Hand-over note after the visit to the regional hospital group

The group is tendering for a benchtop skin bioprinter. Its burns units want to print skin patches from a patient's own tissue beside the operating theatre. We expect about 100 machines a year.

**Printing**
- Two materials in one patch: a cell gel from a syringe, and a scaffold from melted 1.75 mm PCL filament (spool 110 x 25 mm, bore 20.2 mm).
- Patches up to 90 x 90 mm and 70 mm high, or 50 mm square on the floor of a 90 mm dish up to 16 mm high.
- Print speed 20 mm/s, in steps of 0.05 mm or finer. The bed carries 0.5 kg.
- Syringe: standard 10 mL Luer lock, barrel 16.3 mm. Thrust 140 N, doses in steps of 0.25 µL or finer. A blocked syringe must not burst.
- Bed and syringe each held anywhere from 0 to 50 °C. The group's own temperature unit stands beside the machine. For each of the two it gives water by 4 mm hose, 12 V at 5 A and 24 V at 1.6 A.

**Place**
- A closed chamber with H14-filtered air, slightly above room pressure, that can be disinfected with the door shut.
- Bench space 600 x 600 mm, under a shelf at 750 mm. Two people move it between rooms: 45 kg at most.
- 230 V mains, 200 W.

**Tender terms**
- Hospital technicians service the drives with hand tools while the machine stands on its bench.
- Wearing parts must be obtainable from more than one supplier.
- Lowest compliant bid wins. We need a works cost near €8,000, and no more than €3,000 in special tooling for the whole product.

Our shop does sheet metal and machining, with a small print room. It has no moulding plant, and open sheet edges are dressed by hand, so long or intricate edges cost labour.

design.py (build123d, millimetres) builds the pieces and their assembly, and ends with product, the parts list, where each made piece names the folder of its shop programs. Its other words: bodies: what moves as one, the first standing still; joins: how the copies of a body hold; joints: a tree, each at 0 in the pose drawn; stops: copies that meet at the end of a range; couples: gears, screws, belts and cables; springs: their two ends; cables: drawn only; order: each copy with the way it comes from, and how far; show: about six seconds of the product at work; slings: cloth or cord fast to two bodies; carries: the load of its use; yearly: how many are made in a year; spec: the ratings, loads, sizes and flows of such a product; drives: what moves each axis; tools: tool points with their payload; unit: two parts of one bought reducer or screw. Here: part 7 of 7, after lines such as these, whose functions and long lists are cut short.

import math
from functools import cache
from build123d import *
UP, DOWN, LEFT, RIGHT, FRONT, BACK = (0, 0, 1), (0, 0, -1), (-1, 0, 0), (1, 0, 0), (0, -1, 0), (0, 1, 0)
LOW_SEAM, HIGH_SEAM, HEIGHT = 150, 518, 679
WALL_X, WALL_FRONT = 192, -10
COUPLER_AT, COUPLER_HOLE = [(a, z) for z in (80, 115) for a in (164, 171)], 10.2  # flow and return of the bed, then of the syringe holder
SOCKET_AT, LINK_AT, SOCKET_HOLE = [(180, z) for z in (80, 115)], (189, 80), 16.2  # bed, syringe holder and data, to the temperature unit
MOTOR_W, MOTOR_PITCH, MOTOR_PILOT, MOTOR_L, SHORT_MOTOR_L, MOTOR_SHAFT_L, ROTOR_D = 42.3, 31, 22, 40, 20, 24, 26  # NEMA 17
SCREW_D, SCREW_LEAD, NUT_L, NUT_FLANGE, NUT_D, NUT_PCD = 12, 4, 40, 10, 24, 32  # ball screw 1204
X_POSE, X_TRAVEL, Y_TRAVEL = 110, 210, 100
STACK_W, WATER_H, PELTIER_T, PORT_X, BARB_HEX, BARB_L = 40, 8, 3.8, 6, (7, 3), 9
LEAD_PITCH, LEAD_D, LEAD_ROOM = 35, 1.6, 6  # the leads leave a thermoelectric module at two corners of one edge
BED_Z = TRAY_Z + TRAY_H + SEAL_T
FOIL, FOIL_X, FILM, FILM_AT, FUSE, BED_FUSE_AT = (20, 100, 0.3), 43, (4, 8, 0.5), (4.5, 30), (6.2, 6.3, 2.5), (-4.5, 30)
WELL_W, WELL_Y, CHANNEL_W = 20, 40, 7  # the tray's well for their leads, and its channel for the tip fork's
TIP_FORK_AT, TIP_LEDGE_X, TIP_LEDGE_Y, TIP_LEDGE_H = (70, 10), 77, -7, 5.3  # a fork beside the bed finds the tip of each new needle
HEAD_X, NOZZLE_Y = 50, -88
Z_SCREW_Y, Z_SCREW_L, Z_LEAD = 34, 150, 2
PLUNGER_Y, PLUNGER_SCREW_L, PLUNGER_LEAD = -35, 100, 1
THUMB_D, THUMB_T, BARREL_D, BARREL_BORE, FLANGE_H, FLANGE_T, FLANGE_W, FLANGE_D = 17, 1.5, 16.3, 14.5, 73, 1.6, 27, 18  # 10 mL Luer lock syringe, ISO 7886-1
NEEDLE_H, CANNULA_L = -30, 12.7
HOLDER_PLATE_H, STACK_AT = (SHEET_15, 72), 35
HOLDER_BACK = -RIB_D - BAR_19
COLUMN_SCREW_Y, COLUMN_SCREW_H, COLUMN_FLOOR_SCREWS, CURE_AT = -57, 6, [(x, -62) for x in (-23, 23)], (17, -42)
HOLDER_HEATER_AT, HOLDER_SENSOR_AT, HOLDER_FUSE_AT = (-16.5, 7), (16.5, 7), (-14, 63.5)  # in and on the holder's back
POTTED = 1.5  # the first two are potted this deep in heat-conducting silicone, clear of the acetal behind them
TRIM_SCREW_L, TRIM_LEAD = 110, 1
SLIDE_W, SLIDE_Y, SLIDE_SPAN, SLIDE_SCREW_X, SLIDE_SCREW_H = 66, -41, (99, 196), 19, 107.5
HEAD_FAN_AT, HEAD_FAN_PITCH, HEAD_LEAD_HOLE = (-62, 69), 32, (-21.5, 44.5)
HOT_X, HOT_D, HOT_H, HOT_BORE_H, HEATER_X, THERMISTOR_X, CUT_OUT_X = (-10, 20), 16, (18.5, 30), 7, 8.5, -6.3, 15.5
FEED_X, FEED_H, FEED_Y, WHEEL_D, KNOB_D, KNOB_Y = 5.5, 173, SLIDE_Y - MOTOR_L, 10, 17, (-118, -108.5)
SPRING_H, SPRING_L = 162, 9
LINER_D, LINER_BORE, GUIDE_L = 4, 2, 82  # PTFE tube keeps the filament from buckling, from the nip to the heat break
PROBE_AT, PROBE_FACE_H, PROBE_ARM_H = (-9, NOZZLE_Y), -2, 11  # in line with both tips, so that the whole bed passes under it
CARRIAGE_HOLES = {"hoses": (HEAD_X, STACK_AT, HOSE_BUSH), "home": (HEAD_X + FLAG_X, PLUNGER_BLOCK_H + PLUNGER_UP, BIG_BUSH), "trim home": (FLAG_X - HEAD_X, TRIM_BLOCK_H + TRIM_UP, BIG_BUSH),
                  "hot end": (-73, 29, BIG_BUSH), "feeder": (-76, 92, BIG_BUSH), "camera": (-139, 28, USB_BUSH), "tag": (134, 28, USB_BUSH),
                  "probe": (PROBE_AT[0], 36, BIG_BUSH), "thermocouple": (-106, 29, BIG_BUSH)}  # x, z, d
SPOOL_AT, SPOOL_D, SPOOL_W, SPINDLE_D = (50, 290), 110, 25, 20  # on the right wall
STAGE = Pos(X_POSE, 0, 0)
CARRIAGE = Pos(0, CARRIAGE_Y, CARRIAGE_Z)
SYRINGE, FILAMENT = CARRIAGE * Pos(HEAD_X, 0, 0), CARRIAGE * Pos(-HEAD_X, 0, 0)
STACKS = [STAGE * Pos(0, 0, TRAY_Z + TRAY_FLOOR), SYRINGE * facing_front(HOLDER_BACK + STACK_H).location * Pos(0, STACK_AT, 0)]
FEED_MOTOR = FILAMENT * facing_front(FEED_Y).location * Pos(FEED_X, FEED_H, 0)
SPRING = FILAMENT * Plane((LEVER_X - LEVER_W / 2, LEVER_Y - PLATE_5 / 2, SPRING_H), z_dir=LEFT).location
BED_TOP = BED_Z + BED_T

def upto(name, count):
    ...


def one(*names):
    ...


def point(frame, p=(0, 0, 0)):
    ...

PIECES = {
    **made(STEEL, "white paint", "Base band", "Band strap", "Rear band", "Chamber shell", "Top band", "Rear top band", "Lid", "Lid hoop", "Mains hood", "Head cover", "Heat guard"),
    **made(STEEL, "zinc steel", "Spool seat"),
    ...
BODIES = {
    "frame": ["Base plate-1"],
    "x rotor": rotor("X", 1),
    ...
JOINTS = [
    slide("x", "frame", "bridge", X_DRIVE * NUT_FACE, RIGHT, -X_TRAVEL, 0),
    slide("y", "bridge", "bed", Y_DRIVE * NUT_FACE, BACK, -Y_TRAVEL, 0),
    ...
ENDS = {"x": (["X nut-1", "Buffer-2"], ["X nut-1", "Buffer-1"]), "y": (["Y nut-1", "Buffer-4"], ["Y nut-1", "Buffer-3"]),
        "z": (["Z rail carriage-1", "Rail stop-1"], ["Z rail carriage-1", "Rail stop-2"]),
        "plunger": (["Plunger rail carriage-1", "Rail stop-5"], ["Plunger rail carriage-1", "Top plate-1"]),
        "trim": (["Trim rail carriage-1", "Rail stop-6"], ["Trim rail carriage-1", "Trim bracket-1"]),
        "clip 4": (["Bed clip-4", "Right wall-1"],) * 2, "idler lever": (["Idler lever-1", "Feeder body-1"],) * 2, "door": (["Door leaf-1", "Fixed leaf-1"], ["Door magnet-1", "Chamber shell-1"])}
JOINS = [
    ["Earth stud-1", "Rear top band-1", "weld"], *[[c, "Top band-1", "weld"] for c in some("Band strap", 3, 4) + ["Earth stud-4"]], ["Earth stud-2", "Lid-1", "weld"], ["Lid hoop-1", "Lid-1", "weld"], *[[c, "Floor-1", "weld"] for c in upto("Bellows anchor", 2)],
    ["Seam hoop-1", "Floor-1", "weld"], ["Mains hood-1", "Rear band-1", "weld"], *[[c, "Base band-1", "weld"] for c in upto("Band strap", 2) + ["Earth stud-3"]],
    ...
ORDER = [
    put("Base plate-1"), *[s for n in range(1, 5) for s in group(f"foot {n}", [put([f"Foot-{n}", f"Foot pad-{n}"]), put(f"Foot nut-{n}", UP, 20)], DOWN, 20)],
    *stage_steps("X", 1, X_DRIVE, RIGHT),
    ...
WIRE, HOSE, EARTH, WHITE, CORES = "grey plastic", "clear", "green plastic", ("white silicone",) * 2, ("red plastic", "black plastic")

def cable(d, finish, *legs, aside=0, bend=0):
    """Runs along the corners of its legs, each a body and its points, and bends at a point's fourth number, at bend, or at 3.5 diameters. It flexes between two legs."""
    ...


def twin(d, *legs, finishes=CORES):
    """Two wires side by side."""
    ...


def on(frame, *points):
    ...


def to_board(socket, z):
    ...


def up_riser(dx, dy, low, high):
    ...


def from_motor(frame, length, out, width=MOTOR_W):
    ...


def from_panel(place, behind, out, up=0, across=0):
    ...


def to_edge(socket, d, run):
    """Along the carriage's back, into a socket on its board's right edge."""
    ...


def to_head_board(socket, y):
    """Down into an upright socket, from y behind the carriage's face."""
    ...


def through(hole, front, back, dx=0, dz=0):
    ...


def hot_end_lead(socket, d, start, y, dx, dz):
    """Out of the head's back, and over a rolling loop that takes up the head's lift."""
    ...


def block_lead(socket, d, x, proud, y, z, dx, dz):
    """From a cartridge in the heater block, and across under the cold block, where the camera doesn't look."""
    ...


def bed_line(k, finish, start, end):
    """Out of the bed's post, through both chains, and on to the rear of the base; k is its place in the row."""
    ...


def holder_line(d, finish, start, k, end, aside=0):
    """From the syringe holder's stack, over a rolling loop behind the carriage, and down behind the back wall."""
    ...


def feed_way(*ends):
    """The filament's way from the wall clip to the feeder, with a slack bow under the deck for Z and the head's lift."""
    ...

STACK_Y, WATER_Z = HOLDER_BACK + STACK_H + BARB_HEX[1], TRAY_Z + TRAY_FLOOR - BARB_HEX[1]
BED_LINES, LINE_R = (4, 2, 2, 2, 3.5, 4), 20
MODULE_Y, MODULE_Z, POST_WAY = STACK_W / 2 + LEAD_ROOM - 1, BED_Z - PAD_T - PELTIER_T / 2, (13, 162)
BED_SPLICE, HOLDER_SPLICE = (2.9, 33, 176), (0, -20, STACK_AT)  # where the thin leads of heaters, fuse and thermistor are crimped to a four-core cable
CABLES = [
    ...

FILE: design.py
    cable(4, WIRE, ["filament head", *from_motor(FEED_MOTOR, MOTOR_L, 15), *on(CARRIAGE, *[(CARRIAGE_HOLES["feeder"][0], y, FEED_H + MOTOR_W / 2 + 12) for y in (SLIDE_Y - 5.5, -16)])],
          ["carriage", *through("feeder", -16, 38), *to_head_board("feed motor", 38)]),
    *block_lead("heater", 1.6, HEATER_X, 12, -49, 25.5, -3, -1),
    *block_lead("thermistor", 1, THERMISTOR_X, 9, -50, 30, 0.6, -1),
    *block_lead("cut-out", 1, CUT_OUT_X, 9, -44, 30, 3.2, -1),
    *hot_end_lead("fan", 1, [(HEAD_LEAD_HOLE[0], -50, HEAD_FAN_AT[1] - 20)], -48, 0, 2),
    *twin(1.2, ["carriage", *on(SYRINGE, (*CURE_AT, 14), (*CURE_AT, 26), (0, -15, 26), (0, 20, 26), (-25, 20, 26)), *to_edge("lamp", 1.2, 14)]),
    cable(2, "white plastic", ["carriage", *on(CARRIAGE, (*PROBE_AT, PROBE_FACE_H + 30)), *through("probe", PROBE_AT[1], 32), *to_head_board("probe", 32)]),
    *[bed_line(k, HOSE, [(x, 0, WATER_Z)], from_panel(place, 24, 21)[::-1]) for k, x, place in zip((0, 5), (-PORT_X, PORT_X), COUPLER_AT)],
    bed_line(1, WIRE, [(TIP_FORK_AT[0], TIP_FORK_AT[1] + 13, 173.6), (TIP_FORK_AT[0], WELL_Y - CHANNEL_W / 2, 173.6, 7), (-4.6, WELL_Y - CHANNEL_W / 2, 178, 7), (-4.6, *POST_WAY, 7)],
             [*up_riser(0, 6, 54.2, 612), *to_board("tip", 612)]),
    *[bed_line(k, finish, [(side * LEAD_PITCH / 2, MODULE_Y, MODULE_Z), (x, MODULE_Y, MODULE_Z, 7), (x, MODULE_Y, 170.5, 7), (x, *POST_WAY, 7)], from_panel(SOCKET_AT[0], 16, 21, 3, 1.5 * side)[::-1])
      for k, finish, side, x in zip((2, 3), CORES, (-1, 1), (-2.4, -0.2))],
    bed_line(4, WIRE, [BED_SPLICE, (BED_SPLICE[0], *POST_WAY, 12)], from_panel(SOCKET_AT[0], 16, 21, -2)[::-1]),
    *[wire for start in ([(10 - FOIL_X, 38, BED_Z - 0.9), (-8, 38, BED_Z - 0.9)], [(FOIL_X - 10, 35, BED_Z - 0.9), (9, 35, BED_Z - 0.9)],
                         [(*BED_FUSE_AT, BED_Z - FUSE[2]), (BED_FUSE_AT[0] + 1, 32, 177.5)], [(*FILM_AT, BED_Z - FILM[2]), (FILM_AT[0] + 1, 33, 179)])
      for wire in twin(0.8, ["bed", *on(STAGE, *start, BED_SPLICE)], finishes=WHITE)],
    *[holder_line(4, HOSE, STACK_Y, k, from_panel(place, 24, 21)[::-1]) for k, place in zip((-1, 1), COUPLER_AT[2:])],
    *[holder_line(d, finish, HOLDER_SPLICE[1], 0, from_panel(SOCKET_AT[1], 16, 21)[::-1], aside) for d, finish, aside in zip(BED_LINES[2:5], (*CORES, WIRE), (-2.8, 2.8, 0))],
    *[cable(LEAD_D, finish, ["carriage", *on(SYRINGE, *[(x, y, STACK_AT + side * z) for x, y, z in (
        (MODULE_Y, HOLDER_BACK + 2.6, LEAD_PITCH / 2), (23, HOLDER_BACK + 2.6, 1), (23, -40, 1), (8, -34, 6), (2.3 * side, -28, 4), (2.3 * side, HOLDER_SPLICE[1], 1.6))])]) for finish, side in zip(CORES, (-1, 1))],
    *[wire for (x, z), start, y, via in ((HOLDER_HEATER_AT, -POTTED, -44, (-2, -36, 27)), (HOLDER_SENSOR_AT, -POTTED, -47.5, (1, -47.5, 27)), (HOLDER_FUSE_AT, FUSE[2], -44, (-2, -36, 43)))
      for wire in twin(0.8, ["carriage", *on(SYRINGE, (x, HOLDER_BACK + start, z), (x, y, z), via, HOLDER_SPLICE)], finishes=WHITE)],
    cable(LINER_D, "clear", *feed_way()),  # the feed tube, PTFE 4 x 2
    cable(1.75, "white plastic", *feed_way((WALL_X - 14, SPOOL_AT[0] - SPOOL_D / 2 + 7, SPOOL_AT[1]), (0, NOZZLE_Y, HOT_H[1]))),
]


product = {
    "name": "Benchtop skin bioprinter",
    "yearly": 100,
    "pieces": PIECES,
    "bodies": BODIES,
    "joins": JOINS,
    "joints": JOINTS,
    "stops": [{"joint": j["name"], "at": at, "between": pair} for j in JOINTS if j["name"] in ENDS for at, pair in zip(j["range"], ENDS[j["name"]])],
    "couples": [
        {"follows": "x screw", "drive": "x", "ratio": 360 / SCREW_LEAD, "between": ["X screw-1", "X nut-1"], "unit": True},
        {"follows": "y screw", "drive": "y", "ratio": 360 / SCREW_LEAD, "between": ["Y screw-1", "Y nut-1"], "unit": True},
        {"follows": "z screw", "drive": "z", "ratio": 360 / Z_LEAD, "between": ["Z screw-1", "Z nut-1"], "unit": True},
        {"follows": "plunger screw", "drive": "plunger", "ratio": 360 / PLUNGER_LEAD, "between": ["Plunger screw-1", "Plunger nut-1"], "unit": True},
        {"follows": "trim screw", "drive": "trim", "ratio": 360 / TRIM_LEAD, "between": ["Trim screw-1", "Trim nut-1"], "unit": True},
    ],
    # A 42 mm motor gives 0.35 N m at its 1.7 A, the 28 mm one 0.05. Peak is that through the screw, rated about half.
    # The plunger's driver is set to what a plastic syringe bears, the feed's to what leaves the filament cool.
    "drives": [
        {"joint": "x", "by": ["Stepper stator-1", "Stepper shaft-1"], "rated": 245, "peak": 490, "speed": 20},
        {"joint": "y", "by": ["Stepper stator-2", "Stepper shaft-2"], "rated": 245, "peak": 490, "speed": 20},
        {"joint": "z", "by": ["Z motor stator-1", "Z screw-1"], "rated": 200, "peak": 350, "speed": 10},
        {"joint": "plunger", "by": ["Plunger motor stator-1", "Plunger screw-1"], "rated": 140, "peak": 200, "speed": 5},
        {"joint": "trim", "by": ["Trim motor stator-1", "Trim screw-1"], "rated": 35, "peak": 70, "speed": 10},
        {"joint": "feed", "by": ["Stepper stator-3", "Stepper shaft-3"], "rated": 0.17, "peak": 0.23, "speed": 60},
    ],
    "tools": [{"on": "Bed plate-1", "at": [X_POSE, 0, BED_TOP], "payload_kg": 0.5}, {"on": "Needle-1", "at": point(SYRINGE, (0, NOZZLE_Y, NEEDLE_H)), "payload_kg": 0.02}],
    "springs": [{"copy": "Idler spring-1", "from": ["idler lever", point(SPRING)], "to": ["filament head", point(SPRING, (0, 0, SPRING_L))]}],
    "slings": [*[[c, "frame", "bridge"] for c in one("Left bellows", "Right bellows")], *[[c, "bridge", "bed"] for c in one("Front bellows", "Rear bellows")]],
    "cables": CABLES,
    "order": ORDER,

    "show": [
        {"light": True, "move": {"x": -119, "y": -50, "z": -50.7}, "seconds": 0.6},  # the probe finds the bed
        {"move": {"x": -130, "y": -60}, "seconds": 0.2},
        {"move": {"z": -71}, "seconds": 0.3},  # the fork finds the needle's tip
        {"move": {"z": -40}, "seconds": 0.3},
        {"move": {"x": -180, "y": -70, "trim": -40}, "seconds": 0.5},  # the nozzle comes down past the needle
        {"move": {"z": -57.5, "feed": 90}, "seconds": 0.3},  # a scaffold from the filament head
        {"move": {"x": -140, "feed": 360}, "seconds": 0.3},
        {"move": {"y": -30, "feed": 630}, "seconds": 0.3},
        {"move": {"x": -180, "feed": 900}, "seconds": 0.3},
        {"move": {"z": -45, "trim": 0}, "seconds": 0.4},  # the idle head is lifted
        {"move": {"x": -80, "y": -70}, "seconds": 0.4},
        {"move": {"z": -67.5, "plunger": -10}, "seconds": 0.3},  # bio-ink from the syringe
        {"move": {"x": -40, "plunger": -25}, "seconds": 0.3},
        {"move": {"y": -30, "plunger": -40}, "seconds": 0.3},
        {"move": {"x": -80, "plunger": -50}, "seconds": 0.3},
        {"move": {"z": 0}, "seconds": 0.3},
        {"move": {"x": -43, "y": -4}, "seconds": 0.3},  # the raised lamp floods the whole print
        {"move": {"y": -100}, "seconds": 0.3},
        {"move": {"door": -100}, "seconds": 0.6},  # the drives have no power while it is open
    ],
    "carries": [{"on": ["Bed plate-1"], "newtons": 5}],
    "spec": {
        "size": [None, None, HEIGHT], "grams": 36000,
        "volts": 230, "watts": 200,
        "loads": [{"on": "Syringe holder-1", "newtons": 140, "way": list(DOWN), "at": point(SYRINGE, (0, NOZZLE_Y, FLANGE_H))}],  # the plunger's rated thrust
        "hot": {"Cartridge heater-1": 250, **{c: 80 for c in upto("Heater foil", 2) + upto("Thermoelectric element", 2) + ["Holder heater-1"]}},
        "flows": [{"of": "water", "bar": 0.5, "in": point(s, (-PORT_X, 0, -8)), "out": point(s, (PORT_X, 0, -8)), "bore": 2} for s in STACKS],
    },
}
